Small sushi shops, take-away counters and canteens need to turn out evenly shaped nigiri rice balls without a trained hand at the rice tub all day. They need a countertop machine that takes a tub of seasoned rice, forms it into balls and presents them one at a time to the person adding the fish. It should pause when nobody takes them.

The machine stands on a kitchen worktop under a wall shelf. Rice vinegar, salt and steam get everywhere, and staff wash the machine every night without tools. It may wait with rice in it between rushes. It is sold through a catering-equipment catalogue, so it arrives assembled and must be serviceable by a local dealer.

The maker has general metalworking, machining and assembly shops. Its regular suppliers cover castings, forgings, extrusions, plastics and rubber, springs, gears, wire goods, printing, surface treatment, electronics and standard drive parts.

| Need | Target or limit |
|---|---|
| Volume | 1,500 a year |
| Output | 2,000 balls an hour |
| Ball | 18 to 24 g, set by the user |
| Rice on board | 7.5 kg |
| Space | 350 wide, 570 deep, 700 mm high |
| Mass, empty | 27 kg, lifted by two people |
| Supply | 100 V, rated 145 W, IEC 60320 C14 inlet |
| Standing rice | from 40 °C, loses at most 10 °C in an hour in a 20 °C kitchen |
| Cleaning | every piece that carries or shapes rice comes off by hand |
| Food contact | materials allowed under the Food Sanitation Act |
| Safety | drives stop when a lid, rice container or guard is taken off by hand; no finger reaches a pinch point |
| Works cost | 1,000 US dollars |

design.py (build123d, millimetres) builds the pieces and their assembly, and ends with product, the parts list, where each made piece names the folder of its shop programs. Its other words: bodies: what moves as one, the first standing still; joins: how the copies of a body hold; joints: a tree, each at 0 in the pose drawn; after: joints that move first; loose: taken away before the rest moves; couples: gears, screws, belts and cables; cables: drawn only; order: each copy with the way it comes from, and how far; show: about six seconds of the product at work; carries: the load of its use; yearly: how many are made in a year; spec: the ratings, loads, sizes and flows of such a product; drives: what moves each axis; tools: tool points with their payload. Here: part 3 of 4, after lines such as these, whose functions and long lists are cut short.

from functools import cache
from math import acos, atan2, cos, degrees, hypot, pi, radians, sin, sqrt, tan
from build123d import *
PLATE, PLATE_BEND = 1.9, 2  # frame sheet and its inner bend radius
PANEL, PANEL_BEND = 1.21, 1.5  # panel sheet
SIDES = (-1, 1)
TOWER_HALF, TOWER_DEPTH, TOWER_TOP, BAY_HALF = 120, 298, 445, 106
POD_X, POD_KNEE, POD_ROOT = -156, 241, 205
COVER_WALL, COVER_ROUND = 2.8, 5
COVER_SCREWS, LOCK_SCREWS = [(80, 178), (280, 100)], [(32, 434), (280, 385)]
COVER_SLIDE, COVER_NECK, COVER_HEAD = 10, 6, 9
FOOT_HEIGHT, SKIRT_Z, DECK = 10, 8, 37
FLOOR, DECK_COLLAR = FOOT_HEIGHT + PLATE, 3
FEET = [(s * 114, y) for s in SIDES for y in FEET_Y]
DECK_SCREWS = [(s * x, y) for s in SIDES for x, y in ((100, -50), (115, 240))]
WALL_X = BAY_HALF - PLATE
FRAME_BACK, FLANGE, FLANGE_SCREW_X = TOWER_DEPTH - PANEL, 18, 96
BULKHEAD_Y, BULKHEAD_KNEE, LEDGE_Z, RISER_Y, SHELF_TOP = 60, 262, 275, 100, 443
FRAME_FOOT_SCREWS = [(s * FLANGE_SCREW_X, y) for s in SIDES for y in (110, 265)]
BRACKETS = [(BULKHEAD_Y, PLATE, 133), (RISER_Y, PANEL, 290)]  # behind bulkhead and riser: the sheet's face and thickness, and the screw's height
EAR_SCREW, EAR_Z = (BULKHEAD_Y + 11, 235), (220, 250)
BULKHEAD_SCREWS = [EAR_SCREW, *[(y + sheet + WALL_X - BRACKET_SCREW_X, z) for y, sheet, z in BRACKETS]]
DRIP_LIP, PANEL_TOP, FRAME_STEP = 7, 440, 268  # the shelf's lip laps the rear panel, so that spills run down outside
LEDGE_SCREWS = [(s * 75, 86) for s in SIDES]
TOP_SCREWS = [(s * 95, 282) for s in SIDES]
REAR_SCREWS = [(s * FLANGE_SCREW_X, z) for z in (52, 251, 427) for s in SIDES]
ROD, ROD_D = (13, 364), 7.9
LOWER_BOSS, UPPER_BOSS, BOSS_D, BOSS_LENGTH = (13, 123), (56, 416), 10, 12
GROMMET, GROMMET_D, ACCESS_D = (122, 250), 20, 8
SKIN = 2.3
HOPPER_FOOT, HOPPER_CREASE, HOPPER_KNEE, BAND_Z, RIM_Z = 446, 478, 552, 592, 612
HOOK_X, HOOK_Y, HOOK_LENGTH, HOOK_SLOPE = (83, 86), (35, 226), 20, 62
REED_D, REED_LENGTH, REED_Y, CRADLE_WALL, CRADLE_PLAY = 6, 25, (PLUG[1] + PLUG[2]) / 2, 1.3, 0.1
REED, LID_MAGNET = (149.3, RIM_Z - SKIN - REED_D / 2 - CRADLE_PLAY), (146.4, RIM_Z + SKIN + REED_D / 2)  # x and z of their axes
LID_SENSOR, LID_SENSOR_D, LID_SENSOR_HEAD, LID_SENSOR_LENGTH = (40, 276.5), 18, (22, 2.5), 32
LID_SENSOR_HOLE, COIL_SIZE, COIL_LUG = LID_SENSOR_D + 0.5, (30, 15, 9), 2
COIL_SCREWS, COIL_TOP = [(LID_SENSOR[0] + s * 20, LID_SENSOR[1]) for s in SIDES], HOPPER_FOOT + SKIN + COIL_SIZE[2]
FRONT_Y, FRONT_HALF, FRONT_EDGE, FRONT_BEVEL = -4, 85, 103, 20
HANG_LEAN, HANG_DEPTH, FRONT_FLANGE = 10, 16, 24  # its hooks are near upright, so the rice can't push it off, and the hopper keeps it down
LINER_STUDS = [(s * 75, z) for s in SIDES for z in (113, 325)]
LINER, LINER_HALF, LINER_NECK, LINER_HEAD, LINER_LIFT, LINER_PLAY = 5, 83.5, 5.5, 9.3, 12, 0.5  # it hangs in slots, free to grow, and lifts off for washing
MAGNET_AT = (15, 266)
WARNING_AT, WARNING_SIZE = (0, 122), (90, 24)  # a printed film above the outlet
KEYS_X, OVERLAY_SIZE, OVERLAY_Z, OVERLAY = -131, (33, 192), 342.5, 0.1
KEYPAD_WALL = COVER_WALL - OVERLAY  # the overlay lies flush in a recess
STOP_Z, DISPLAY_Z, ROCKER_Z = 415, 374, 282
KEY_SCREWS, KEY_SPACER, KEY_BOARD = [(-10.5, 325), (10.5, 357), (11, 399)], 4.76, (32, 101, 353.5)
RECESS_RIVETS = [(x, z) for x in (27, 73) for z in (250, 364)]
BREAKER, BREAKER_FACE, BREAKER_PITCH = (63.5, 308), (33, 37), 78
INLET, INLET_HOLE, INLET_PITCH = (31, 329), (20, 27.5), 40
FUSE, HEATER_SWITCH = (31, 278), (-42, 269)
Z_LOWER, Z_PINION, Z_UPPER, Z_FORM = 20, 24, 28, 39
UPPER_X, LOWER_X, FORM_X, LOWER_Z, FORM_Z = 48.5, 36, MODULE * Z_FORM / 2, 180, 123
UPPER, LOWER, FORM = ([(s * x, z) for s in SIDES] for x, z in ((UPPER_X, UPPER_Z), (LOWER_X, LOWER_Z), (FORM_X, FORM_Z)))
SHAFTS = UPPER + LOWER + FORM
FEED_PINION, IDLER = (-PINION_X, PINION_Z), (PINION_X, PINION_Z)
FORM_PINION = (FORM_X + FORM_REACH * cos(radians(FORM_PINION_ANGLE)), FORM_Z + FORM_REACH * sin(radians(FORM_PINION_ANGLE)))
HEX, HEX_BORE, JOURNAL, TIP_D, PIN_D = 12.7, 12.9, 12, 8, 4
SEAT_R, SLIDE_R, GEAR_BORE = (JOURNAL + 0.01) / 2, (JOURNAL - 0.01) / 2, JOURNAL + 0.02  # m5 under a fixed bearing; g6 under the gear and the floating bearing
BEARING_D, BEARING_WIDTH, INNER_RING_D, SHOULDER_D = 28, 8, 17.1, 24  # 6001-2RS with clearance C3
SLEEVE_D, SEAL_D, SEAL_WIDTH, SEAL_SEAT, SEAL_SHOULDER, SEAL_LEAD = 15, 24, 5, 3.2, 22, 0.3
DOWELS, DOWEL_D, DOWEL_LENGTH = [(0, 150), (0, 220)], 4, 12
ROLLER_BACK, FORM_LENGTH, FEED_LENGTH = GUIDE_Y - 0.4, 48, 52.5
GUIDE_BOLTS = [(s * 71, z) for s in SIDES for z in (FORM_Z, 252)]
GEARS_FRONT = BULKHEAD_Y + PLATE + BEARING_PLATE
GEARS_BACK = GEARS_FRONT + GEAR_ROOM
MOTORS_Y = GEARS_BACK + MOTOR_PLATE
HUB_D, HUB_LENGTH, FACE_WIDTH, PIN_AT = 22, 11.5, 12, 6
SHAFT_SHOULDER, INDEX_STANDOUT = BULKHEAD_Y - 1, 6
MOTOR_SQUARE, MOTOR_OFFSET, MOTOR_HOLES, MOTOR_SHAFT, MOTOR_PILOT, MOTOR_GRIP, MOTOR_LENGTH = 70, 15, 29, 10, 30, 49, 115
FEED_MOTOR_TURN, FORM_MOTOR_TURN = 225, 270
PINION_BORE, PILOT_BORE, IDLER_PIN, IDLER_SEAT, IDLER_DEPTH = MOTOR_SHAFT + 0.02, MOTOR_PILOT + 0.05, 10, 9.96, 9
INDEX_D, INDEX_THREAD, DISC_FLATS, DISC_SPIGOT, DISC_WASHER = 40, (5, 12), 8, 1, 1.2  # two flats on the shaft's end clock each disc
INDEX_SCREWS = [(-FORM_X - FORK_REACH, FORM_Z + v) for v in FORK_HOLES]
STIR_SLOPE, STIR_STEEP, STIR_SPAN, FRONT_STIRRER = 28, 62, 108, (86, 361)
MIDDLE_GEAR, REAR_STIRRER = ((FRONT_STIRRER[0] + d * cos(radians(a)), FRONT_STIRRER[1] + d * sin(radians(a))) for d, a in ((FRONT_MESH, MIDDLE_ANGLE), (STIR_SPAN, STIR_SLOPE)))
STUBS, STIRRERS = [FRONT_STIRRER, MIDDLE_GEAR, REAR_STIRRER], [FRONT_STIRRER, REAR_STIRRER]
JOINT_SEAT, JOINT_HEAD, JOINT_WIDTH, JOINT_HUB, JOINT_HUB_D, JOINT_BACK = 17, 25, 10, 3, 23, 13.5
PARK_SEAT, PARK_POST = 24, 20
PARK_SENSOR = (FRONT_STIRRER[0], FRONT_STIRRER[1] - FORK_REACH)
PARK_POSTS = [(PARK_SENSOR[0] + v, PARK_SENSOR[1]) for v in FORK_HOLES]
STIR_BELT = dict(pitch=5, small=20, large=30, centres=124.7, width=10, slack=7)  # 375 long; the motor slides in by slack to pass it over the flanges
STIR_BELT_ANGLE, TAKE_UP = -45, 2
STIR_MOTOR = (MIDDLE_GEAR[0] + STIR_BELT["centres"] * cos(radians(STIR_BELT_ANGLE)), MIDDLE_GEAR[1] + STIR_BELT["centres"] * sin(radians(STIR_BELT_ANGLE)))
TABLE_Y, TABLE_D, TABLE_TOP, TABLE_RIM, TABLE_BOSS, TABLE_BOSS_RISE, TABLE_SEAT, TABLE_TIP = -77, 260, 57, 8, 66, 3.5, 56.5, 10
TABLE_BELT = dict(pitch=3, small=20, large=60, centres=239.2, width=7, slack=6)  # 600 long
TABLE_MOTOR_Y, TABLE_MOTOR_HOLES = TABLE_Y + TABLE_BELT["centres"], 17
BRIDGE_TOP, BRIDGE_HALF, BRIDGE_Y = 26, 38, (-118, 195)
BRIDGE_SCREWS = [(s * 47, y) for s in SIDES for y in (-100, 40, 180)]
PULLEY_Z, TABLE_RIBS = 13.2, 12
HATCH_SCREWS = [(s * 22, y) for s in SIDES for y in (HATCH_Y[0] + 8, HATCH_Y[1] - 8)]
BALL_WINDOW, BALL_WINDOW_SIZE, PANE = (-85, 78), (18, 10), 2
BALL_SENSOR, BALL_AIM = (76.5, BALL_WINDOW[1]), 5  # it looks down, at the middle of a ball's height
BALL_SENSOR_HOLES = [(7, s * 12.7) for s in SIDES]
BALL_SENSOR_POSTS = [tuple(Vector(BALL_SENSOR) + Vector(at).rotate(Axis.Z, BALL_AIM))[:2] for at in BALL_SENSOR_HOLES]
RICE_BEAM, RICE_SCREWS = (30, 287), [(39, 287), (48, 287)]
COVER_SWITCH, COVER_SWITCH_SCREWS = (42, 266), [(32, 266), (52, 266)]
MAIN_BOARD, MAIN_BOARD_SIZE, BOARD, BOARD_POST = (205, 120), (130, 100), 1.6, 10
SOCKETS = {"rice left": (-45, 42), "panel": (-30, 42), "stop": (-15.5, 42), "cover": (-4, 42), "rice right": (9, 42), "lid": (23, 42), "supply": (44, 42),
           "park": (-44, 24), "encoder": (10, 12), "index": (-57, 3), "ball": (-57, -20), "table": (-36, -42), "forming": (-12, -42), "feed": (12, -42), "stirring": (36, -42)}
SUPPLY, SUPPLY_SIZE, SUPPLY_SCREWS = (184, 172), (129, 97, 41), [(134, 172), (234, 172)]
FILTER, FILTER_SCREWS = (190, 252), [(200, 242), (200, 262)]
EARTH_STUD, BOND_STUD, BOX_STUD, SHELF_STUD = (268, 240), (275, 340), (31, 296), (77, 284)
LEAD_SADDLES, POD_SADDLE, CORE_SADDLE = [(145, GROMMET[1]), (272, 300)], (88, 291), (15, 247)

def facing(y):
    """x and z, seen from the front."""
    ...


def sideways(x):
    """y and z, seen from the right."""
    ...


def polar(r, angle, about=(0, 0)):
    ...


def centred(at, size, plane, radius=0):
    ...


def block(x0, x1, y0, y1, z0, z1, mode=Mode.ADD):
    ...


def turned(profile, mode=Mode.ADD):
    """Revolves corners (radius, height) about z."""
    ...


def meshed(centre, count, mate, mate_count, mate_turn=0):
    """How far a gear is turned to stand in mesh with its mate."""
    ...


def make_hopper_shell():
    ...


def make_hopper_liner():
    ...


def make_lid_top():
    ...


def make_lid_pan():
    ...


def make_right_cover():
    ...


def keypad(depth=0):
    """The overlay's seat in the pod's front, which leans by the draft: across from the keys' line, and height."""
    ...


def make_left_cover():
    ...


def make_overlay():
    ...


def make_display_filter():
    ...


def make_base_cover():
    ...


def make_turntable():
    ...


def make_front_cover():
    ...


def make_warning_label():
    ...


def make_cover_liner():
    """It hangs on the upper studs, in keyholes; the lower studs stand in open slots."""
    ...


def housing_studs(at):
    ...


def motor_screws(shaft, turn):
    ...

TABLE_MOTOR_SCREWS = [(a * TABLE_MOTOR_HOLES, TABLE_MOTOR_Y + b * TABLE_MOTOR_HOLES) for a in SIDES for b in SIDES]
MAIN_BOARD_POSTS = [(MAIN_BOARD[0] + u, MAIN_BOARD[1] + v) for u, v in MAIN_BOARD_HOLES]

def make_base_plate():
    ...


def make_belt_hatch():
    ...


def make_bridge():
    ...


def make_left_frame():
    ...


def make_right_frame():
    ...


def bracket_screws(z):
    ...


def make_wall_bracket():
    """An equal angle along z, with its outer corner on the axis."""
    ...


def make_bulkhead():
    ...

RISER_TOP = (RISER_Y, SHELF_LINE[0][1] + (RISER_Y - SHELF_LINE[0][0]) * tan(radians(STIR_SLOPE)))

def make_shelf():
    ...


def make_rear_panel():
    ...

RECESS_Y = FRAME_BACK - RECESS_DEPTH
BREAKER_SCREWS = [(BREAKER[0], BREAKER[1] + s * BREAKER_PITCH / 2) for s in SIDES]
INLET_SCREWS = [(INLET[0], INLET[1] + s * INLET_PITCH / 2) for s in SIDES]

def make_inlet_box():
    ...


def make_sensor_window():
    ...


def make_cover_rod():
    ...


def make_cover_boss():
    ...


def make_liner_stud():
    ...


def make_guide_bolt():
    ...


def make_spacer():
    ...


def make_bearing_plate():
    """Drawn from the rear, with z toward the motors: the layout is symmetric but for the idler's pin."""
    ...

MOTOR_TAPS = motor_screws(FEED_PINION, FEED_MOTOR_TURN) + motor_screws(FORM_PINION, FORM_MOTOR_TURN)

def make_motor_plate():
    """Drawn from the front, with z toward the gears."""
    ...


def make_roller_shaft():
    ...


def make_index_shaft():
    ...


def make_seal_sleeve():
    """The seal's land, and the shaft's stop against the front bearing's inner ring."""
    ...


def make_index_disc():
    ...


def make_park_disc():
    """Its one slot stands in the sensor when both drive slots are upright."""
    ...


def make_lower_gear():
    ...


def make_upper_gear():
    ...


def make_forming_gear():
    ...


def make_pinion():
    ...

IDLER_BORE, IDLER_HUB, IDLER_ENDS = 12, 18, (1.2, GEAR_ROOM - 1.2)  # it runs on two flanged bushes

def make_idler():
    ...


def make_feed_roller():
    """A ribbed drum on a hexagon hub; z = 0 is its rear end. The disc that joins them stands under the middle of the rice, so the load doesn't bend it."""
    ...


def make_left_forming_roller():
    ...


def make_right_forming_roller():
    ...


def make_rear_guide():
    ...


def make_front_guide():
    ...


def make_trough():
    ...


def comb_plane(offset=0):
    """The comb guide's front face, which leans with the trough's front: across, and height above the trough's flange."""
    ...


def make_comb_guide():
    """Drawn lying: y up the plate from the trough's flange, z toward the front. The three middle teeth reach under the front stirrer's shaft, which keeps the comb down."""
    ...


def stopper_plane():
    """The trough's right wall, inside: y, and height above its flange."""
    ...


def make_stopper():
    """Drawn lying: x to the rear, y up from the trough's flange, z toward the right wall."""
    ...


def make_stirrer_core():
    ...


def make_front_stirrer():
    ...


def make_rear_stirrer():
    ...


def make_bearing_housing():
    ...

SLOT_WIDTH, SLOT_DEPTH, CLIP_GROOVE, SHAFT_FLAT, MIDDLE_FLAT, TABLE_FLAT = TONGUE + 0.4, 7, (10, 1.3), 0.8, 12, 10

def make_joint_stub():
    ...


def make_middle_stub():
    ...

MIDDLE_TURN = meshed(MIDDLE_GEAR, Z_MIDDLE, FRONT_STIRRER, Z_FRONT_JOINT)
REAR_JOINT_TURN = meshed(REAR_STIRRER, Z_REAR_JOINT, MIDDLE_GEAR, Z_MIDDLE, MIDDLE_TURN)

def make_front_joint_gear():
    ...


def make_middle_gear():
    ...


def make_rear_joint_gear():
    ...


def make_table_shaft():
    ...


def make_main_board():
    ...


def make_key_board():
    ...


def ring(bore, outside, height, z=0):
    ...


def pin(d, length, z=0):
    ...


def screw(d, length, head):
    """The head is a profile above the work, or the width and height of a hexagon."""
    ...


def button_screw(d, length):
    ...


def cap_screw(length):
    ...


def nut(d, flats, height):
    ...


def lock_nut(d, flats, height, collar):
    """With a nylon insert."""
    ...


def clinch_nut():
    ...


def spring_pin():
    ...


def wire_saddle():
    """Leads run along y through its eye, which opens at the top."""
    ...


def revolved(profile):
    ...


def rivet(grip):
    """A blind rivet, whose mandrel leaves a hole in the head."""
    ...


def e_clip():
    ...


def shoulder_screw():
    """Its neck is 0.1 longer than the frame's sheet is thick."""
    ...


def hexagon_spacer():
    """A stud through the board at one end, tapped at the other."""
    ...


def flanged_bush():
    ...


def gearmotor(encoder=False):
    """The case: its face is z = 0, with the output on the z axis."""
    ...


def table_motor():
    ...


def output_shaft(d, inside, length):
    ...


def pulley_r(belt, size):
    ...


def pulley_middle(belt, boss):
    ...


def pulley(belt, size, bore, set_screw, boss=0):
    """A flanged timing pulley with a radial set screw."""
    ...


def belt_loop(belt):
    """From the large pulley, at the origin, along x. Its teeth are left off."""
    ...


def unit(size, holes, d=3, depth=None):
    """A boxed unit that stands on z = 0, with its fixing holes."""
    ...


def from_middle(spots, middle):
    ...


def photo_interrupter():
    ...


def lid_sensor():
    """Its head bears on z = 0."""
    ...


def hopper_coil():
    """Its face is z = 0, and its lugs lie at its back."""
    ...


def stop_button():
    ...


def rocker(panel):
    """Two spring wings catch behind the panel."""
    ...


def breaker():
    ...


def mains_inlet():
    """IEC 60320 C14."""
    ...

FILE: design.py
def grommet():
    with BuildPart() as part:
        turned([(7, -PLATE - 2), (11.2, -PLATE - 2), (11.2, -PLATE), (GROMMET_D / 2, -PLATE), (GROMMET_D / 2, 0), (11.2, 0), (11.2, 2), (7, 2)])
    return part.part


def heater():
    with BuildPart() as pad:
        extrude(centred((0, 0), (160, 90), Plane.XY, 5), amount=1.5)
        block(45, 70, -8, 8, 1.5, 7)
    return pad.part


def ring_terminal():
    with BuildPart() as lug:
        add(ring(4.3, 8, 0.8))
        block(3, 9, -2, 2, 0, 0.8)
        block(9, 16, -2, 2, 0, 4)
    return lug.part


# ---------------------------------------------------------------- places
def front(at, y, turn=0):
    """At x, z, with the piece's z toward the front."""
    return facing(y).location * Pos(*at) * Rot(0, 0, turn)


def rear(at, y, turn=0):
    return facing(y).location * Pos(*at) * Rot(0, 180, turn)


def right(at, x, turn=0):
    """At y, z, with the piece's z toward the right."""
    return sideways(x).location * Pos(*at) * Rot(0, 0, turn)


def left(at, x, turn=0):
    return sideways(x).location * Pos(*at) * Rot(180, 0, turn)


def up(at, z, turn=0):
    return Pos(*at, z) * Rot(0, 0, turn)


def down(at, z, turn=0):
    return Pos(*at, z) * Rot(180, 0, turn)


def outward(side, at, x):
    return (right if side > 0 else left)(at, side * x)


def inward(side, at, x):
    return (left if side > 0 else right)(at, side * x)


def on_keypad(at, depth):
    return keypad(depth).location * Pos(*at)


def frame_nuts(side):
    own = lambda spots: [at for at in spots if at[0] * side > 0]
    return [*[up(at, FLOOR + PLATE) for at in own(FRAME_FOOT_SCREWS)], *[front(at, FRAME_BACK - PLATE) for at in own(REAR_SCREWS)], *[down(at, SHELF_TOP - PANEL - PLATE) for at in own(TOP_SCREWS)]]


def radial(r, z):
    """For a set screw or pin that lies along x of a hub."""
    return Pos(r, 0, z) * Rot(0, 90, 0)


IDLER_TURN = meshed(IDLER, Z_PINION, FEED_PINION, Z_PINION)
SHAFT_TURNS = [meshed(at, count, *mate) for row, count in ((UPPER, Z_UPPER), (LOWER, Z_LOWER))
               for at, mate in zip(row, ((FEED_PINION, Z_PINION), (IDLER, Z_PINION, IDLER_TURN)))] + [0, 0]
FORM_PINION_TURN = meshed(FORM_PINION, Z_PINION, FORM[1], Z_FORM)
PINIONS = [(FEED_PINION, 0), (FORM_PINION, FORM_PINION_TURN)]
STIR_MOTOR_SCREWS = motor_screws(STIR_MOTOR, 270)
PULLEY_X = -BAY_HALF - 2 * BEARING_WIDTH
HEATER_PLACE = Pos(0, *polar(68, STIR_SLOPE, RISER_TOP)) * Rot(180 + STIR_SLOPE, 0, 0) * Pos(0, 0, PANEL)

KEY_BOARD_FACE, BOARD_FACE = KEYPAD_WALL + KEY_SPACER, BOARD_POST + BOARD - BAY_HALF
RICE_SENSOR, SPRING_WASHER = (39, RICE_BEAM[1]), 1.6
PARK_BASE = -WALL_X - PARK_POST
DISCS = [rear(FORM[0], MOTORS_Y + INDEX_STANDOUT), left(FRONT_STIRRER, -BAY_HALF - PARK_SEAT)]
BRACKET_PLACES = [up((s * WALL_X, y + sheet), z, 90 * (s > 0)) for y, sheet, z in BRACKETS for s in SIDES]

if __name__ == "__main__":
    shaft_at = [front(at, SHAFT_SHOULDER, turn) for at, turn in zip(SHAFTS, SHAFT_TURNS)]
    gear_at = [front(at, GEARS_BACK, turn) for at, turn in zip(SHAFTS, SHAFT_TURNS)]
    housing_at = [left(at, -BAY_HALF, -90) for at in STUBS] + [up((0, TABLE_Y), BRIDGE_TOP, 90)]
    bearing_at = [front(at, y) for y in (GEARS_FRONT, GEARS_BACK + BEARING_WIDTH) for at in SHAFTS] + [place * Pos(0, 0, z) for place in housing_at for z in (0, BEARING_WIDTH)]
    stud_at = [left(p, -WALL_X) for at in STUBS for p in housing_studs(at)] + [up(p, BRIDGE_TOP - PLATE) for p in housing_studs((0, TABLE_Y))]
    clinch_at = [*[up(at, FLOOR) for at in FEET + HATCH_SCREWS], *[down(at, FOOT_HEIGHT) for at in BRIDGE_SCREWS], *frame_nuts(-1), *frame_nuts(1),
                 *[inward(s, EAR_SCREW, WALL_X - PLATE) for s in SIDES], *[down(at, LEDGE_Z - PLATE) for at in LEDGE_SCREWS],
                 *[rear(at, y + sheet + PLATE) for y, sheet, z in BRACKETS for at in bracket_screws(z)], *[inward(s, at, WALL_X - PLATE) for at in BULKHEAD_SCREWS[1:] for s in SIDES]]
    earth_at = [(left(EARTH_STUD, BAY_HALF, -90), PLATE), (left(BOND_STUD, BAY_HALF, -90), PLATE), (front(BOX_STUD, RECESS_Y, 180), PANEL), (down(SHELF_STUD, SHELF_TOP, 180), PANEL)]
    saddle_at = [right(at, -WALL_X, turn) for at, turn in zip(LEAD_SADDLES, (90, 0))] + [right(POD_SADDLE, POD_X + COVER_WALL, 35), rear(CORE_SADDLE, MOTORS_Y, 90)]
    stud, earth_stud = (revolved([(d / 2, 0), (d / 2, 10 - 0.12 * d), (0.39 * d, 10)]) for d in (3, 4))
    clinch, saddle, earth_terminal, earth_nut, spring_washer = clinch_nut(), wire_saddle(), ring_terminal(), lock_nut(4, 7, 3.2, 1.8), ring(5.1, 8.8, SPRING_WASHER)
    joint_x, table_motor_at = JOINT_BACK - JOINT_WIDTH - BAY_HALF, (0, TABLE_MOTOR_Y)
    roller_shaft, feed_roller, lower_gear, upper_gear, forming_gear = make_roller_shaft(), make_feed_roller(), make_lower_gear(), make_upper_gear(), make_forming_gear()
    pinion, spacer, guide_bolt, cover_boss, housing, joint_stub = make_pinion(), make_spacer(), make_guide_bolt(), make_cover_boss(), make_bearing_housing(), make_joint_stub()
    outer_ring, inner_ring, seal = ring(17.7, BEARING_D, BEARING_WIDTH), ring(JOURNAL, INNER_RING_D, BEARING_WIDTH), ring(SLEEVE_D, SEAL_D, SEAL_WIDTH)
    motor, motor_shaft, set_screw, cross_pin, clip = gearmotor(), output_shaft(MOTOR_SHAFT, 15.9, 32), pin(5, 6, -6), spring_pin(), e_clip()
    frame_screw, boss_screw, small_screw, sensor_screw, long_screw = button_screw(4, 6), button_screw(4, 8), button_screw(3, 6), button_screw(3, 8), button_screw(3, 16)
    panel_screw, motor_screw, spacer_screw, washer = screw(4, 6, (7, 2.8)), cap_screw(60), cap_screw(12), ring(5.3, 10, 1)
    deck_screw, key_screw = screw(3.5, 13, [(3.3, 0), (3.3, 1.7), (2.2, 2.9)]), revolved([(1.2, -6), (1.5, -5.7), (1.5, -1.86), (3.36, 0)])
    unit_screw, inlet_screw, inlet_nut = button_screw(3, 5), button_screw(3, 10), lock_nut(3, 5.5, 2.4, 1.6)
    motor_nut, small_nut, insert, key_spacer = lock_nut(5, 8, 4.7, 1.5), nut(3, 5.5, 2.4), ring(4, 5, 8, -8), hexagon_spacer()
    box_rivet, board_post, sensor_post, park_post, bush = rivet(2 * PANEL), ring(3, 4.2, BOARD_POST), ring(3, 4.2, 16), ring(3, 4.2, PARK_POST), grommet()
    bracket, sleeve, liner_stud, idler_bush, fork = make_wall_bracket(), make_seal_sleeve(), make_liner_stud(), flanged_bush(), photo_interrupter()
    cover_screw, lock_screw, disc_washer, dowel = shoulder_screw(), screw(4, 8, (7, 2.8)), ring(5.3, 15, DISC_WASHER), pin(DOWEL_D, DOWEL_LENGTH)
    foot, coil_screw = revolved([(7, -FOOT_HEIGHT), (8, 1 - FOOT_HEIGHT), (9, 0), (2, 0), (2, 6)]), screw(2.9, 9.5, [(2.75, 0), (2.75, 1.4), (1.8, 2.4)])
    reed, lid_magnet = (pin(REED_D, REED_LENGTH, -REED_LENGTH / 2) for _ in range(2))
    rice_sensor = unit((28, 12, 4), from_middle(RICE_SCREWS, RICE_SENSOR), 3.2)
    assembly = Compound(children=[
        make_base_plate(),  # Base plate-1
        up((0, 0), FOOT_HEIGHT - PANEL) * make_belt_hatch(),  # Belt hatch-1
        make_bridge(),  # Bridge-1
        make_base_cover(),  # Base cover-1
        make_left_frame(),  # Left frame-1
        make_right_frame(),  # Right frame-1
        make_bulkhead(),  # Bulkhead-1
        make_shelf(),  # Shelf-1
        *[place * bracket for place in BRACKET_PLACES],  # Wall bracket
        make_rear_panel(),  # Rear panel-1
        make_inlet_box(),  # Inlet box-1
        make_left_cover(),  # Left cover-1
        make_right_cover(),  # Right cover-1
        make_front_cover(),  # Front cover-1
        front((0, 0), FRONT_Y + PANEL + LINER) * make_cover_liner(),  # Cover liner-1
        front(WARNING_AT, FRONT_Y) * make_warning_label(),  # Warning label-1
        *[rear(at, FRONT_Y + PANEL) * liner_stud for at in LINER_STUDS],  # Liner stud
        make_hopper_shell(),  # Hopper shell-1
        make_hopper_liner(),  # Hopper liner-1
        make_lid_top(),  # Lid top-1
        make_lid_pan(),  # Lid pan-1
        up((0, TABLE_Y), 0, -90) * make_turntable(),  # Turntable-1
        up((0, TABLE_Y), 0, -90) * make_table_shaft(),  # Table shaft-1
        make_trough(),  # Trough-1
        comb_plane().location * make_comb_guide(),  # Comb guide-1
        stopper_plane().location * make_stopper(),  # Stopper-1
        right(FRONT_STIRRER, 0) * make_front_stirrer(),  # Front stirrer-1
        right(REAR_STIRRER, 0) * make_rear_stirrer(),  # Rear stirrer-1
        *[right(at, 0) * make_stirrer_core() for at in STIRRERS],  # Stirrer core
        *[place * housing for place in housing_at],  # Bearing housing
        *[left(at, -BAY_HALF) * joint_stub for at in STIRRERS],  # Joint stub
        left(MIDDLE_GEAR, -BAY_HALF) * make_middle_stub(),  # Middle stub-1
        right(FRONT_STIRRER, joint_x) * make_front_joint_gear(),  # Front joint gear-1
        right(MIDDLE_GEAR, joint_x, MIDDLE_TURN) * make_middle_gear(),  # Middle gear-1
        right(REAR_STIRRER, joint_x, REAR_JOINT_TURN) * make_rear_joint_gear(),  # Rear joint gear-1
        make_rear_guide(),  # Rear guide-1
        make_front_guide(),  # Front guide-1
        *[front(at, ROLLER_BACK, turn) * feed_roller for at, turn in zip(UPPER + LOWER, SHAFT_TURNS)],  # Feed roller
        front(FORM[0], ROLLER_BACK) * make_left_forming_roller(),  # Left forming roller-1
        front(FORM[1], ROLLER_BACK) * make_right_forming_roller(),  # Right forming roller-1
        *[place * roller_shaft for place in shaft_at[:4] + shaft_at[5:]],  # Roller shaft
        shaft_at[4] * make_index_shaft(),  # Index shaft-1
        *[rear(at, SHAFT_SHOULDER) * sleeve for at in SHAFTS],  # Seal sleeve
        DISCS[0] * make_index_disc(),  # Index disc-1
        DISCS[1] * make_park_disc(),  # Park disc-1
        *[place * upper_gear for place in gear_at[:2]],  # Upper gear
        *[place * lower_gear for place in gear_at[2:4]],  # Lower gear
        *[place * forming_gear for place in gear_at[4:]],  # Forming gear
        *[front(at, GEARS_BACK, turn) * pinion for at, turn in PINIONS],  # Pinion
        front(IDLER, GEARS_BACK, IDLER_TURN) * make_idler(),  # Idler-1
        rear((0, 0), GEARS_FRONT) * make_bearing_plate(),  # Bearing plate-1
        front((0, 0), GEARS_BACK) * make_motor_plate(),  # Motor plate-1
        *[front(at, GEARS_BACK) * spacer for at in GUIDE_BOLTS],  # Spacer
        *[front(at, BULKHEAD_Y) * guide_bolt for at in GUIDE_BOLTS],  # Guide bolt
        right(ROD, 0) * make_cover_rod(),  # Cover rod-1
        *[inward(s, at, WALL_X) * cover_boss for s in SIDES for at in (LOWER_BOSS, UPPER_BOSS)],  # Cover boss
        rear(BALL_WINDOW, BULKHEAD_Y + PLATE) * make_sensor_window(),  # Sensor window-1
        on_keypad((0, 0), 0) * make_overlay(),  # Overlay-1
        on_keypad((0, DISPLAY_Z), OVERLAY) * make_display_filter(),  # Display filter-1
        on_keypad((0, KEY_BOARD[2]), KEY_BOARD_FACE + BOARD) * make_key_board(),  # Key board-1
        right(MAIN_BOARD, BOARD_FACE - BOARD) * make_main_board(),  # Main board-1
        *[place * outer_ring for place in bearing_at],  # Bearing outer
        *[place * inner_ring for place in bearing_at],  # Bearing inner
        *[front(at, BULKHEAD_Y + PLATE + SEAL_SEAT) * seal for at in SHAFTS],  # Shaft seal
        *[rear(at, BULKHEAD_Y) * dowel for at in DOWELS],  # Dowel
        *[place * radial(-10, PIN_AT) * cross_pin for place in gear_at],  # Cross pin
        rear(IDLER, GEARS_FRONT - IDLER_DEPTH) * pin(IDLER_PIN, 40),  # Idler pin-1
        *[face(IDLER, GEARS_BACK - z) * idler_bush for face, z in zip((front, rear), IDLER_ENDS)],  # Idler bush
        *[left(at, PULLEY_X - 0.05) * clip for at in STIRRERS],  # Stub clip
        front(FEED_PINION, MOTORS_Y, FEED_MOTOR_TURN) * gearmotor(encoder=True),  # Feed motor-1
        front(FEED_PINION, MOTORS_Y) * motor_shaft,  # Feed motor shaft-1
        front(FORM_PINION, MOTORS_Y, FORM_MOTOR_TURN) * motor,  # Forming motor-1
        front(FORM_PINION, MOTORS_Y, FORM_PINION_TURN) * motor_shaft,  # Forming motor shaft-1
        left(STIR_MOTOR, -WALL_X, 90) * motor,  # Stirring motor-1
        left(STIR_MOTOR, -WALL_X) * motor_shaft,  # Stirring motor shaft-1
        down(table_motor_at, BRIDGE_TOP) * table_motor(),  # Table motor-1
        down(table_motor_at, BRIDGE_TOP, -90) * output_shaft(6, 11.9, BRIDGE_TOP - PULLEY_Z),  # Table motor shaft-1
        left(STIR_MOTOR, PULLEY_X) * pulley(STIR_BELT, "small", MOTOR_SHAFT, 5, 1),  # Stirring motor pulley-1
        left(MIDDLE_GEAR, PULLEY_X) * pulley(STIR_BELT, "large", GEAR_BORE, 5, 1),  # Stirring pulley-1
        right(MIDDLE_GEAR, PULLEY_X - pulley_middle(STIR_BELT, 1), STIR_BELT_ANGLE) * belt_loop(STIR_BELT),  # Stirring belt-1
        up(table_motor_at, PULLEY_Z, 90) * pulley(TABLE_BELT, "small", 6, 3),  # Table motor pulley-1
        up((0, TABLE_Y), PULLEY_Z, -90) * pulley(TABLE_BELT, "large", GEAR_BORE, 5),  # Table pulley-1
        up((0, TABLE_Y), PULLEY_Z + pulley_middle(TABLE_BELT, 0), 90) * belt_loop(TABLE_BELT),  # Table belt-1
        *[front(at, GEARS_BACK, turn) * radial(MOTOR_SHAFT / 2 - SHAFT_FLAT + 6, PIN_AT) * set_screw for at, turn in PINIONS],  # Set screw
        *[left(at, PULLEY_X) * radial(d / 2 - SHAFT_FLAT + 6, pulley_middle(STIR_BELT, 1)) * set_screw for at, d in ((STIR_MOTOR, MOTOR_SHAFT), (MIDDLE_GEAR, JOURNAL))],  # Set screw
        up((0, TABLE_Y), PULLEY_Z, -90) * radial(JOURNAL / 2 - SHAFT_FLAT + 6, pulley_middle(TABLE_BELT, 0)) * set_screw,  # Set screw-5
        up(table_motor_at, PULLEY_Z, 90) * radial(3 - SHAFT_FLAT + 5, pulley_middle(TABLE_BELT, 0)) * pin(3, 5, -5),  # Small set screw-1
        *[up(at, FOOT_HEIGHT) * foot for at in FEET],  # Foot
        *[place * clinch for place in clinch_at],  # Clinch nut
        *[down(at, FOOT_HEIGHT - PANEL) * frame_screw for at in HATCH_SCREWS],  # Hatch screw
        *[rear(at, y) * spring_washer for spots, y in ((MOTOR_TAPS, MOTORS_Y + MOTOR_GRIP), (GUIDE_BOLTS, MOTORS_Y)) for at in spots],  # Spring washer
        *[place * Pos(0, 0, PANEL + DISC_WASHER) * spring_washer for place in DISCS],  # Spring washer
        *[rear(at, MOTORS_Y + MOTOR_GRIP + SPRING_WASHER) * motor_screw for at in MOTOR_TAPS],  # Motor screw
        *[left(at, -BAY_HALF - 1) * motor_screw for at in STIR_MOTOR_SCREWS],  # Motor screw
        *[right(at, MOTOR_GRIP - WALL_X) * motor_nut for at in STIR_MOTOR_SCREWS],  # Motor nut
        *[rear(at, MOTORS_Y + SPRING_WASHER) * spacer_screw for at in GUIDE_BOLTS],  # Spacer screw
        *[place * Pos(0, 0, PANEL + DISC_WASHER + SPRING_WASHER) * spacer_screw for place in DISCS],  # Spacer screw
        *[left(at, -BAY_HALF) * washer for at in STIR_MOTOR_SCREWS],  # Washer
        *[place * Pos(0, 0, PANEL) * disc_washer for place in DISCS],  # Disc washer
        *[place * stud for place in stud_at],  # Housing stud
        *[place * Pos(0, 0, PLATE + 4) * small_nut for place in stud_at],  # Housing nut
        *[up(at, FLOOR + PLATE) * frame_screw for at in BRIDGE_SCREWS],  # Bridge screw
        *[outward(s, at, BAY_HALF) * frame_screw for s in SIDES for at in BULKHEAD_SCREWS],  # Frame screw
        *[down(at, FOOT_HEIGHT) * frame_screw for at in FRAME_FOOT_SCREWS],  # Frame screw
        *[outward(s, at, BAY_HALF) * boss_screw for s in SIDES for at in (LOWER_BOSS, UPPER_BOSS, ROD)],  # Boss screw
        *[inward(s, at, BAY_HALF) * cover_screw for s in SIDES for at in COVER_SCREWS],  # Cover screw
        *[inward(s, at, BAY_HALF) * insert for s in SIDES for at in COVER_SCREWS + LOCK_SCREWS],  # Insert
        *[down(at, FOOT_HEIGHT) * deck_screw for at in DECK_SCREWS],  # Deck screw
        *[up(at, z) * panel_screw for spots, z in ((LEDGE_SCREWS, LEDGE_Z + PANEL), (TOP_SCREWS, SHELF_TOP)) for at in spots],  # Shelf screw
        *[rear(at, y) * panel_screw for spots, y in ((REAR_SCREWS, TOWER_DEPTH), (BREAKER_SCREWS, RECESS_Y)) for at in spots],  # Panel screw
        *[inward(s, at, WALL_X) * lock_screw for s in SIDES for at in LOCK_SCREWS],  # Lock screw
        *[front(at, y) * panel_screw for y, _, z in BRACKETS for at in bracket_screws(z)],  # Bracket screw
        *[front(at, FRONT_Y) * unit_screw for at in LINER_STUDS],  # Liner screw
        *[rear(at, TOWER_DEPTH) * box_rivet for at in RECESS_RIVETS],  # Box rivet
        left(MAGNET_AT, FRONT_EDGE - PANEL) * pin(10, 3),  # Magnet-1
        on_keypad((0, STOP_Z), -OVERLAY) * stop_button(),  # Stop button-1
        on_keypad((0, STOP_Z), KEYPAD_WALL + 4) * ring(16, 20, 4),  # Stop button nut-1
        on_keypad((0, ROCKER_Z), -OVERLAY) * rocker(KEYPAD_WALL + OVERLAY),  # Power switch-1
        *[on_keypad(at, 0) * key_screw for at in KEY_SCREWS],  # Key screw
        *[on_keypad(at, KEY_BOARD_FACE) * key_spacer for at in KEY_SCREWS],  # Key spacer
        *[on_keypad(at, KEY_BOARD_FACE + BOARD + 2.4) * small_nut for at in KEY_SCREWS],  # Key nut
        rear(HEATER_SWITCH, TOWER_DEPTH) * rocker(PANEL),  # Heater switch-1
        rear(BREAKER, RECESS_Y) * breaker(),  # Breaker-1
        rear(INLET, RECESS_Y) * mains_inlet(),  # Mains inlet-1
        *[rear(at, RECESS_Y + 3) * inlet_screw for at in INLET_SCREWS],  # Inlet screw
        *[front(at, RECESS_Y - PANEL) * inlet_nut for at in INLET_SCREWS],  # Inlet nut
        rear(FUSE, RECESS_Y) * revolved([(4, -30), (5.5, -28), (5.5, -10), (6, -9), (6, 0), (8.5, 0), (8.5, 2), (7, 2), (7, 9), (6, 10)]),  # Fuse holder-1
        front(FUSE, RECESS_Y - PANEL) * ring(12, 16, 4),  # Fuse holder nut-1
        left(SUPPLY, WALL_X) * unit(SUPPLY_SIZE, [(u, -v) for u, v in from_middle(SUPPLY_SCREWS, SUPPLY)], depth=6),  # Power supply-1
        left(FILTER, WALL_X) * unit((50, 35, 26), from_middle(FILTER_SCREWS, FILTER), depth=6),  # Mains filter-1
        left(COVER_SWITCH, WALL_X) * unit((32, 26, 18), from_middle(COVER_SWITCH_SCREWS, COVER_SWITCH), depth=6),  # Cover switch-1
        *[right(at, BAY_HALF) * unit_screw for at in SUPPLY_SCREWS + FILTER_SCREWS + COVER_SWITCH_SCREWS],  # Unit screw
        *[place * earth_stud for place, _ in earth_at],  # Earth stud
        *[place * Pos(0, 0, sheet) * earth_terminal for place, sheet in earth_at],  # Earth terminal
        *[place * Pos(0, 0, sheet + 0.8) * earth_nut for place, sheet in earth_at],  # Earth nut
        *[place * saddle for place in saddle_at],  # Wire saddle
        *[right(at, -BAY_HALF) * board_post for at in MAIN_BOARD_POSTS],  # Board post
        *[right(at, BOARD_FACE) * small_screw for at in MAIN_BOARD_POSTS],  # Board screw
        *[right(at, -BAY_HALF) * sensor_post for at in BALL_SENSOR_POSTS],  # Sensor post
        right(BALL_SENSOR, 16 - BAY_HALF, BALL_AIM) * unit((20, 31, 10.8), BALL_SENSOR_HOLES, 3.2),  # Ball sensor-1
        *[right(at, 26.8 - BAY_HALF) * long_screw for at in BALL_SENSOR_POSTS],  # Ball sensor screw
        *[outward(s, RICE_SENSOR, BAY_HALF) * rice_sensor for s in SIDES],  # Rice sensor
        *[outward(s, at, WALL_X) * stud for s in SIDES for at in RICE_SCREWS],  # Sensor stud
        *[outward(s, at, BAY_HALF + 4) * inlet_nut for s in SIDES for at in RICE_SCREWS],  # Sensor nut
        rear((INDEX_SCREWS[0][0], FORM_Z), MOTORS_Y, 180) * fork,  # Index sensor-1
        *[rear(at, MOTORS_Y + 3) * sensor_screw for at in INDEX_SCREWS],  # Index sensor screw
        *[left(at, -WALL_X) * park_post for at in PARK_POSTS],  # Park post
        left(PARK_SENSOR, PARK_BASE, -90) * fork,  # Park sensor-1
        *[left(at, PARK_BASE - 3) * sensor_screw for at in PARK_POSTS],  # Park sensor screw
        *[down(at, BRIDGE_TOP - PLATE) * small_screw for at in TABLE_MOTOR_SCREWS],  # Table motor screw
        up(LID_SENSOR, SHELF_TOP) * lid_sensor(),  # Lid sensor-1
        down(LID_SENSOR, SHELF_TOP - PANEL) * ring(LID_SENSOR_D, LID_SENSOR_HEAD[0], 4),  # Lid sensor nut-1
        up(LID_SENSOR, HOPPER_FOOT + SKIN) * hopper_coil(),  # Hopper coil-1
        *[up(at, COIL_TOP + COIL_LUG) * coil_screw for at in COIL_SCREWS],  # Coil screw
        *[rear((s * REED[0], REED[1]), REED_Y) * reed for s in SIDES],  # Lid switch
        *[rear((s * LID_MAGNET[0], LID_MAGNET[1]), REED_Y) * lid_magnet for s in SIDES],  # Lid magnet
        HEATER_PLACE * heater(),  # Heater-1
        *[outward(s, GROMMET, BAY_HALF) * bush for s in SIDES],  # Grommet
    ])


# ---------------------------------------------------------------- product
def copies(name, *span):
    """Names of copies: the first n, or those from a to b."""
    return [f"{name}-{k}" for k in range(span[0] if len(span) > 1 else 1, span[-1] + 1)]


def made(material, finish, *names, **more):
    return {name: {"folder": name.lower().replace(" ", "_"), "material": material, "finish": finish, **more} for name in names}


def standard(size, *names):
    return {name: {"bought": size} for name in names}


def bought(what, finish, grams, threads=(), **more):
    return {"bought": what, "finish": finish, "grams": grams, "threads": list(threads), **more}


def thread(d, start, end, male=False, pitch=None):
    return {"male": male, "d": d, "pitch": pitch or {3: 0.5, 4: 0.7, 5: 0.8}[d], "from": list(start), "to": list(end)}


def tapped_feet(spots, d, depth):
    return [thread(d, (*at, 0), (*at, depth)) for at in spots]


def timing_pulley(belt, size, bore, d, boss, grams):
    z = pulley_middle(belt, boss)
    return bought(f"timing pulley S{belt['pitch']}M, {belt[size]} teeth, bore {bore}", "aluminium", grams, [thread(d, (pulley_r(belt, size), 0, z), (bore / 2, 0, z))])


def hinge(name, at, axis):
    return {"name": name, "type": "hinge", "on": "frame", "moves": name, "at": list(at), "axis": list(axis)}


def couple(follows, drive, ratio, follower, driver):
    return {"follows": follows, "drive": drive, "ratio": ratio, "between": [follower, driver]}


def put(names, way, travel, **more):
    return {"put": [names] if isinstance(names, str) else names, "from": list(way), "travel": travel, **more}


def first(*names):
    return {"put": list(names)}


def hang_cover(name, side):
    """In through the keyholes, then back."""
    return {"put": [name], "path": [[0, -COVER_SLIDE, 0], [side * 60, 0, 0]]}


def lock_cover(k, side):
    """One screw goes in through the open top, the other through the open back."""
    return [{"put": [f"Lock screw-{k + n}"], "path": [[-side * 30, 0, 0], way]} for n, way in enumerate(([0, 0, 40], [0, 40, 0]))]


def bracketing(k):
    """A pair of wall brackets with their clinch nuts, behind the sheet; the screws go in from the front."""
    groups = [{"group": f"bracket {n}", "steps": [first(f"Wall bracket-{n}"), put(f"Clinch nut-{32 + n}", Y, 20), put(f"Clinch nut-{36 + n}", way, 20)]} for n, way in ((k, X), (k + 1, LEFT))]
    return [*groups, *[put(f"@bracket {n}", Y, 25) for n in (k, k + 1)], put(copies("Bracket screw", k, k + 1), FRONT, 30)]


def disc_fixing(k, way):
    return [put(f"Disc washer-{k}", way, 10), put(f"Spring washer-{12 + k}", way, 10), put(f"Spacer screw-{4 + k}", way, 20)]


def frame_clinches(k):
    return [put(copies("Clinch nut", k, k + 1), Z, 10), put(copies("Clinch nut", k + 2, k + 4), FRONT, 10), put(f"Clinch nut-{k + 5}", BELOW, 10)]


def earthing(k, outside):
    inside = [-v for v in outside]
    return [put(f"Earth stud-{k}", outside, 20), put(f"Earth terminal-{k}", inside, 20), put(f"Earth nut-{k}", inside, 20)]


def bearing(k):
    return [f"Bearing outer-{k}", f"Bearing inner-{k}"]


def cable(d, colour, *corners, on="frame"):
    """It runs straight from corner to corner, round bends of 3.3 diameters."""
    points = [Vector(corner) for corner in corners]
    ways = [(b - a).normalized() for a, b in zip(points, points[1:])]
    through = [(points[0], ways[0])]
    for corner, before, after in zip(points[1:], ways, ways[1:]):
        reach = 3.3 * d * tan(radians(before.get_angle(after)) / 2)
        through += [(corner - before * reach, before), (corner + after * reach, after)]
    return {"d": d, "finish": f"{colour} rubber", "through": [[on, list(at), list(way)] for at, way in [*through, (points[-1], ways[-1])]]}


def from_socket(name, lane, across=0):
    """From a socket of the main board straight out to the lane at that x."""
    y, z = MAIN_BOARD[0] + SOCKETS[name][0] + across, MAIN_BOARD[1] + SOCKETS[name][1]
    return (BOARD_FACE, y, z), (lane, y, z)


def through_grommet(start, end, u, v):
    return [(x, GROMMET[0] + u, GROMMET[1] + v) for x in (start, end)]


def to_pod(name, lane, far, u, v, across=0):
    """Up from a socket, forward, and out through the left grommet."""
    start = from_socket(name, lane, across)
    return *start, (lane, start[1][1], GROMMET[1] + v), *through_grommet(lane, far, u, v)


def behind_keypad(at, depth, lead):
    """The last straight of a lead that reaches a terminal so far behind the overlay's seat."""
    return [tuple(on_keypad(at, depth + more).position) for more in (lead, 0)]


def behind_panel(at, u, v, y, lead):
    return [(at[0] + u, y - more, at[1] + v) for more in (0, lead)]


def motor_end(shaft, turn, aside=0, length=MOTOR_LENGTH):
    x, z = polar(MOTOR_OFFSET, turn, shaft)
    return [(x, MOTORS_Y + length + more, z + aside) for more in (0, 20)]


X, Y, Z, LEFT, FRONT, BELOW = (1, 0, 0), (0, 1, 0), (0, 0, 1), (-1, 0, 0), (0, -1, 0), (0, 0, -1)
COVER_WAY, HOPPER_WAY, KEYPAD_OUT = (0, *polar(1, 90 + HANG_LEAN)), (0, *polar(1, HOOK_SLOPE)), tuple(keypad().z_dir)
HOPPER_OFF, COVER_OFF, GUIDE_OFF = 200, 210, 200
GUARDS = [("hopper", HOPPER_OFF), ("front cover", COVER_OFF), ("front guide", GUIDE_OFF)]

KEYPAD_IN, COMB_WAY, STOPPER_WAY = tuple(-keypad().z_dir), tuple(comb_plane().y_dir), tuple(stopper_plane().y_dir)
ROLLER_AXES = ["upper feed left", "upper feed right", "lower feed left", "lower feed right", "forming left", "forming right"]
SHAFT_COPIES = [*copies("Roller shaft", 4), "Index shaft-1", "Roller shaft-5"]
GEAR_COPIES = copies("Upper gear", 2) + copies("Lower gear", 2) + copies("Forming gear", 2)
ROLLER_COPIES = [*copies("Feed roller", 4), "Left forming roller-1", "Right forming roller-1"]
STUB_COPIES, JOINT_COPIES = ["Joint stub-1", "Middle stub-1", "Joint stub-2", "Table shaft-1"], ["Front joint gear-1", "Middle gear-1", "Rear joint gear-1"]
BIG_MOTOR = "geared DC motor 24 V 15 W, {}:1, 70 mm square flange"
FEED_MOTOR = BIG_MOTOR.format(150) + ", with Hall encoder 5 V, 12 pulses a turn"
TABLE_MOTOR = "geared DC motor 24 V 2 W, 100:1, 42 mm square flange"
CREAM, WHITE, GREEN, STEEL = "#ebe8d2 plastic", "#f1f1ee plastic", "#2e7d3c plastic", "stainless steel"

bodies = {"frame": []}
for k, name in enumerate(ROLLER_AXES):
    bodies[name] = [SHAFT_COPIES[k], GEAR_COPIES[k], ROLLER_COPIES[k], f"Seal sleeve-{k + 1}", f"Cross pin-{k + 1}", f"Bearing inner-{k + 1}", f"Bearing inner-{k + 7}"]
bodies["forming left"] += ["Index disc-1", "Disc washer-1", "Spring washer-13", "Spacer screw-5"]
bodies |= {
    "feed motor": ["Feed motor shaft-1", "Pinion-1", "Set screw-1"],
    "feed idler": ["Idler-1", *copies("Idler bush", 2)],
    "forming motor": ["Forming motor shaft-1", "Pinion-2", "Set screw-2"],
    "stirring motor": ["Stirring motor shaft-1", "Stirring motor pulley-1", "Set screw-3"],
    "middle gear": ["Middle stub-1", "Middle gear-1", "Stirring pulley-1", "Set screw-4", *copies("Bearing inner", 15, 16)],
    "front stirrer": ["Joint stub-1", "Front joint gear-1", "Stub clip-1", "Front stirrer-1", "Stirrer core-1", *copies("Bearing inner", 13, 14),
                      "Park disc-1", "Disc washer-2", "Spring washer-14", "Spacer screw-6"],
    "rear stirrer": ["Joint stub-2", "Rear joint gear-1", "Stub clip-2", "Rear stirrer-1", "Stirrer core-2", *copies("Bearing inner", 17, 18)],
    "table motor": ["Table motor shaft-1", "Table motor pulley-1", "Small set screw-1"],
    "turntable": ["Table shaft-1", "Turntable-1", "Table pulley-1", "Set screw-5", *copies("Bearing inner", 19, 20)],
    "hopper": ["Hopper shell-1", "Hopper liner-1", "Hopper coil-1", *copies("Coil screw", 2), *copies("Lid switch", 2)],
    "lid": ["Lid pan-1", "Lid top-1", *copies("Lid magnet", 2)],
    "front cover": ["Front cover-1", "Cover liner-1", "Warning label-1", "Magnet-1", *copies("Liner stud", 4), *copies("Liner screw", 4)],
    "front guide": ["Front guide-1"],
}

order = [
    first("Base plate-1"),
    put(copies("Clinch nut", 10), Z, 10), put(copies("Clinch nut", 11, 16), BELOW, 10), put(copies("Foot", 6), BELOW, 10),
    *[{"group": f"housing {k + 1}", "steps": [first(f"Bearing housing-{k + 1}"), *[put(bearing(13 + 2 * k + n), Z if k == 3 else LEFT, 20) for n in (0, 1)]]} for k in range(4)],
    {"group": "table drive", "steps": [
        first("Bridge-1"), put(copies("Housing stud", 10, 12), BELOW, 25), put("@housing 4", Z, 15), put(copies("Housing nut", 10, 12), Z, 25),
        put("Table shaft-1", Z, 35), put("Table pulley-1", BELOW, 15), put("Set screw-5", FRONT, 45),
        put(["Table motor-1", "Table motor shaft-1"], Z, 20), put(copies("Table motor screw", 4), BELOW, 15), put("Table motor pulley-1", BELOW, 15), put("Small set screw-1", Y, 35),
        {"put": ["Table belt-1"], "in_place": "wound"}]},  # each belt is an endless loop, laid over its pulleys with the motor slid in
    put("@table drive", Z, 20), put(copies("Bridge screw", 6), Z, 20), put("Belt hatch-1", BELOW, 10), put(copies("Hatch screw", 4), BELOW, 12),
    put("Base cover-1", Z, 120), put(copies("Deck screw", 4), BELOW, 20),
    {"group": "motors", "steps": [
        first("Motor plate-1"), *[put(bearing(k), FRONT, 12) for k in range(7, 13)],
        put(["Feed motor-1", "Feed motor shaft-1"], Y, 40), put(["Forming motor-1", "Forming motor shaft-1"], Y, 40), put(copies("Spring washer", 8), Y, 70), put(copies("Motor screw", 8), Y, 130),
        put(copies("Pinion", 2), FRONT, 30), put("Set screw-1", X, 10), put("Set screw-2", (cos(radians(FORM_PINION_TURN)), 0, sin(radians(FORM_PINION_TURN))), 10)]},
    {"group": "gearbox", "steps": [
        first("Bearing plate-1"), put(copies("Dowel", 2), FRONT, 15), *[put(bearing(k), Y, 12) for k in range(1, 7)],
        *[step for k, shaft in enumerate(SHAFT_COPIES, 1) for step in ({"group": shaft, "steps": [first(shaft), put(f"Seal sleeve-{k}", Y, 60)]}, put("@" + shaft, FRONT, 60))],
        *[step for k, (at, turn) in enumerate(zip(SHAFTS, SHAFT_TURNS)) for step in (
            put(GEAR_COPIES[k], Y, 45), put(f"Cross pin-{k + 1}", [at[0] / abs(at[0]) * v for v in (cos(radians(turn)), 0, sin(radians(turn)))], 25))],
        {"group": "idler", "steps": [first("Idler-1"), put("Idler bush-1", Y, 12), put("Idler bush-2", FRONT, 12)]},
        put("Idler pin-1", Y, 50), put("@idler", Y, 45), put(copies("Spacer", 4), Y, 50), put("@motors", Y, 45),
        put("Index disc-1", Y, 15), *disc_fixing(1, Y),
        put("Index sensor-1", LEFT, 40), put(copies("Index sensor screw", 2), Y, 15), put(copies("Spring washer", 9, 12), Y, 10), put(copies("Spacer screw", 4), Y, 20), put("Wire saddle-4", Y, 30)]},
    {"group": "left side", "steps": [
        first("Left frame-1"), *frame_clinches(17), put(copies("Sensor stud", 2) + copies("Park post", 2), X, 25), put(copies("Board post", 4) + copies("Sensor post", 2), LEFT, 20), put("Grommet-1", LEFT, 10),
        put(copies("Housing stud", 9), X, 25), *[put(f"@housing {k}", LEFT, 25) for k in (1, 2, 3)], put(copies("Housing nut", 9), LEFT, 25),
        *[{"group": stub, "steps": [first(stub), put(gear, LEFT, 50)]} for stub, gear in zip(STUB_COPIES, JOINT_COPIES)],
        put("@Joint stub-1", X, 45), put("@Joint stub-2", X, 45), put(copies("Stub clip", 2), FRONT, 16),
        put("Park disc-1", LEFT, 15), *disc_fixing(2, LEFT), put("Park sensor-1", BELOW, 20), put(copies("Park sensor screw", 2), LEFT, 15),
        put("@Middle stub-1", X, 45),  # it is meshed last, with the park disc's slot in its sensor and the rear drive slot upright
        put(["Stirring motor-1", "Stirring motor shaft-1"], X, 40), put(copies("Washer", 4), LEFT, 10), put(copies("Motor screw", 9, 12), LEFT, 70), put(copies("Motor nut", 4), X, 15),
        put(["Stirring motor pulley-1", "Stirring pulley-1"], LEFT, 20), put(copies("Set screw", 3, 4), Y, 22), {"put": ["Stirring belt-1"], "in_place": "wound"},
        put("Main board-1", X, 20), put(copies("Board screw", 4), X, 15), put("Ball sensor-1", X, 15), put(copies("Ball sensor screw", 2), X, 20),
        put("Rice sensor-1", LEFT, 10), put(copies("Sensor nut", 2), LEFT, 10), put(copies("Cover boss", 2), X, 10), put(copies("Boss screw", 2), LEFT, 12), put(copies("Wire saddle", 2), X, 30)]},
    {"group": "right side", "steps": [
        first("Right frame-1"), *frame_clinches(23), put(copies("Sensor stud", 3, 4), LEFT, 15), *earthing(1, X), *earthing(2, X), put("Grommet-2", X, 10),
        put(["Power supply-1", "Mains filter-1", "Cover switch-1"], LEFT, 25), put(copies("Unit screw", 6), X, 10),
        put("Rice sensor-2", X, 10), put(copies("Sensor nut", 3, 4), X, 10), put(copies("Cover boss", 3, 4), LEFT, 10), put(copies("Boss screw", 4, 5), X, 12)]},
    {"group": "shelf", "steps": [
        first("Shelf-1"), *bracketing(3), *earthing(4, Z), put("Heater-1", (0, sin(radians(STIR_SLOPE)), -cos(radians(STIR_SLOPE))), 20), put("Lid sensor-1", Z, 40), put("Lid sensor nut-1", BELOW, 40)]},
    {"group": "tower", "steps": [
        first("Bulkhead-1"), put("Clinch nut-29", X, 10), put("Clinch nut-30", LEFT, 10), put(copies("Clinch nut", 31, 32), BELOW, 10), *bracketing(1),
        put("Sensor window-1", Y, 30), put("@gearbox", Y, 80), put(copies("Guide bolt", 4), FRONT, 65), put(copies("Shaft seal", 6), FRONT, 65),
        put("@shelf", Z, 40), put(copies("Shelf screw", 2), Z, 30),
        put("@right side", X, 60), put(copies("Frame screw", 4, 6), X, 12), put("Cover rod-1", LEFT, 20), put("Boss screw-6", X, 12),
        put("@left side", LEFT, 140), put([*copies("Frame screw", 3), "Boss screw-3"], LEFT, 12), put(copies("Shelf screw", 3, 4), Z, 12)]},
    put("@tower", Z, 120), put(copies("Frame screw", 7, 10), BELOW, 15),
    {"group": "right cover", "steps": [first("Right cover-1"), put(copies("Insert", 5, 8), LEFT, 12), put(copies("Cover screw", 3, 4), LEFT, 12)]},
    hang_cover("@right cover", 1), *lock_cover(3, 1),
    {"group": "key board", "steps": [first("Key board-1"), put(copies("Key spacer", 3), KEYPAD_OUT, 10), put(copies("Key nut", 3), KEYPAD_IN, 8)]},
    {"group": "pod", "steps": [
        first("Left cover-1"), put(copies("Insert", 4), X, 12), put(copies("Cover screw", 2), X, 12), {"put": ["@key board"], "path": [[0, 8, 0], [50, 0, 0]]},
        put(copies("Key screw", 3), KEYPAD_OUT, 16), put("Display filter-1", KEYPAD_OUT, 10), put("Overlay-1", KEYPAD_OUT, 10),
        put(["Stop button-1", "Power switch-1"], KEYPAD_OUT, 35), put("Stop button nut-1", KEYPAD_IN, 30), put("Wire saddle-3", X, 50)]},
    hang_cover("@pod", -1), *lock_cover(1, -1),
    {"group": "rear panel", "steps": [
        first("Inlet box-1"), *earthing(3, Y), put("Mains inlet-1", Y, 30), put(copies("Inlet screw", 2), Y, 20), put(copies("Inlet nut", 2), FRONT, 30), put("Fuse holder-1", Y, 50), put("Fuse holder nut-1", FRONT, 35),
        put("Breaker-1", FRONT, 40), put(copies("Panel screw", 7, 8), Y, 25), put("Rear panel-1", Y, 10), put(copies("Box rivet", 4), Y, 10), put("Heater switch-1", Y, 32)]},
    {"put": ["@rear panel"], "turn": {"at": [0, TOWER_DEPTH, PANEL_TOP], "axis": X, "angle": 3}, "path": [[0, 0, -5], [0, 70, 0]]},  # its top is tucked under the shelf's lip
    put(copies("Panel screw", 6), Y, 20),
    {"put": ["Turntable-1"], "path": [[0, 0, 21], [0, -150, 0]]},
    put("Rear guide-1", FRONT, 90), {"group": "forming pair", "steps": [first(ROLLER_COPIES[4]), put(ROLLER_COPIES[5], X, 10)]},
    put("@forming pair", FRONT, 70), put(ROLLER_COPIES[:4], FRONT, 70), put("Front guide-1", FRONT, 30),
    *[{"group": name, "steps": [first(f"Stirrer core-{k}"), put(f"{name}-1", X, 190)]} for k, name in ((1, "Front stirrer"), (2, "Rear stirrer"))],
    {"group": "stirring unit", "steps": [
        first("Trough-1"), put("Comb guide-1", COMB_WAY, 160), *[{"put": [name], "path": [[13.3, 0, 0], [0, 0, 150]]} for name in ("@Front stirrer", "@Rear stirrer")],
        put("Stopper-1", STOPPER_WAY, 100)]},
    put("@stirring unit", Z, 170),
    {"group": "front cover", "steps": [
        first("Front cover-1"), put("Warning label-1", FRONT, 10), put(copies("Liner stud", 4), Y, 15), put(copies("Liner screw", 4), FRONT, 12), put("Magnet-1", Y, 20), {"put": ["Cover liner-1"], "path": [[0, 0, LINER_LIFT], [0, 35, 0]]}]},
    put("@front cover", COVER_WAY, COVER_OFF),
    {"group": "liner", "steps": [first("Hopper liner-1"), put(copies("Lid switch", 2), BELOW, 20)]},  # the liner lies rim down until the shell is on
    {"group": "hopper", "steps": [first("Hopper shell-1"), put("Hopper coil-1", Z, 160), put(copies("Coil screw", 2), Z, 20), put("@liner", Z, 190)]},
    put("@hopper", HOPPER_WAY, 80),
    {"group": "lid", "steps": [first("Lid pan-1"), put(copies("Lid magnet", 2), Z, 25), put("Lid top-1", Z, 35)]},
    put("@lid", Z, 25),
]

CORE, INLET_BACK, BREAKER_BACK, FUSE_BACK, ROCKER_BACK = 2.2, RECESS_Y - 25, RECESS_Y - 38, RECESS_Y - 30, 27
UNITS_X, FILTER_IN, FILTER_OUT, SUPPLY_BACK = WALL_X - 14, FILTER[0] - 25, FILTER[0] + 25, SUPPLY[0] + SUPPLY_SIZE[0] / 2
STIR_MOTOR_END = (MOTOR_LENGTH - WALL_X, *polar(MOTOR_OFFSET, 270, STIR_MOTOR))
cables = [
    cable(CORE, "black", *behind_panel(INLET, 2, 7, INLET_BACK, 30), *behind_panel(BREAKER, -7, 35, BREAKER_BACK, 17)[::-1]),
    cable(CORE, "white", *behind_panel(INLET, 2, -7, INLET_BACK, 38), *behind_panel(BREAKER, 7, 35, BREAKER_BACK, 25)[::-1]),
    cable(CORE, "green", *behind_panel(INLET, -2, 0, INLET_BACK, 48), (UNITS_X, 222, 295), (WALL_X - 2.8, EARTH_STUD[0], 285), (WALL_X - 2.8, EARTH_STUD[0], EARTH_STUD[1] + 16)),
    cable(CORE, "green", (WALL_X - 4.8, EARTH_STUD[0], EARTH_STUD[1] + 12), *[(82, EARTH_STUD[0], z) for z in (EARTH_STUD[1] + 12, 186)], (82, SUPPLY_BACK, 186)),
    cable(CORE, "green", *[(x, RECESS_Y - PANEL - 2.8, BOX_STUD[1]) for x in (BOX_STUD[0] - 16, 3)], *[(x, INLET_BACK + 3, INLET[1]) for x in (3, INLET[0] - 4)]),
    cable(CORE, "green", *[(WALL_X - 2.8, BOND_STUD[0], BOND_STUD[1] + up_by) for up_by in (16, 28)], (SHELF_STUD[0] - 24, SHELF_STUD[1], 410),
          *[(SHELF_STUD[0] - inward_by, SHELF_STUD[1], SHELF_TOP - PANEL - 2.8) for inward_by in (24, 16)]),
    cable(CORE, "black", *behind_panel(BREAKER, -7, -35, BREAKER_BACK, 14), *behind_panel(FUSE, 0, 0, FUSE_BACK, 22)[::-1]),
    cable(CORE, "black", (FUSE[0], FUSE_BACK + 9, FUSE[1] - 5.5), (FUSE[0], FUSE_BACK + 9, 255), (-55, 150, 255), *through_grommet(-86, -128, 2.2, 4.4), *behind_keypad((5, ROCKER_Z + 6), ROCKER_BACK - OVERLAY, 35)),
    cable(CORE, "white", *behind_panel(BREAKER, 7, -35, BREAKER_BACK, 24), (20, 200, 252), (-55, 145, 252), *through_grommet(-86, -138, 4.4, 1.8), *behind_keypad((-5, ROCKER_Z + 6), ROCKER_BACK - OVERLAY, 35)),
    *[cable(CORE, colour, *behind_keypad((u, ROCKER_Z - 6), ROCKER_BACK - OVERLAY, 35)[::-1], *through_grommet(KEYS_X + u + 6, UNITS_X + u, *lane), (UNITS_X + u, FILTER_IN, GROMMET[1] + lane[1]))
      for colour, u, lane in (("black", 5, (2.2, -3.6)), ("white", -5, (4.6, -1.2)))],
    *[cable(CORE, colour, (UNITS_X + u, FILTER_OUT, 242), (UNITS_X + u, y, 242), (UNITS_X + u, y, z), (UNITS_X + u, SUPPLY_BACK, z)) for colour, u, y, z in (("black", 5, 258, 212), ("white", -3, 260, 204))],
    *[cable(CORE, colour, (UNITS_X + u, FILTER_OUT, z), (UNITS_X + u, y, z), (20, y + 6, z - 14), *behind_panel(HEATER_SWITCH, u, -6, TOWER_DEPTH - ROCKER_BACK, 16 + u / 2)[::-1])
      for colour, u, y, z in (("black", 5, 232, 261), ("white", -5, 226, 257))],
    *[cable(CORE, colour, *behind_panel(HEATER_SWITCH, u, 6, TOWER_DEPTH - ROCKER_BACK, 12), (-30 + u, 235, 261), (10 + u, 178, 268), *[tuple((HEATER_PLACE * Pos(57 + u, 0, z)).position) for z in (30, 7)])
      for colour, u in (("black", 5), ("white", -5))],
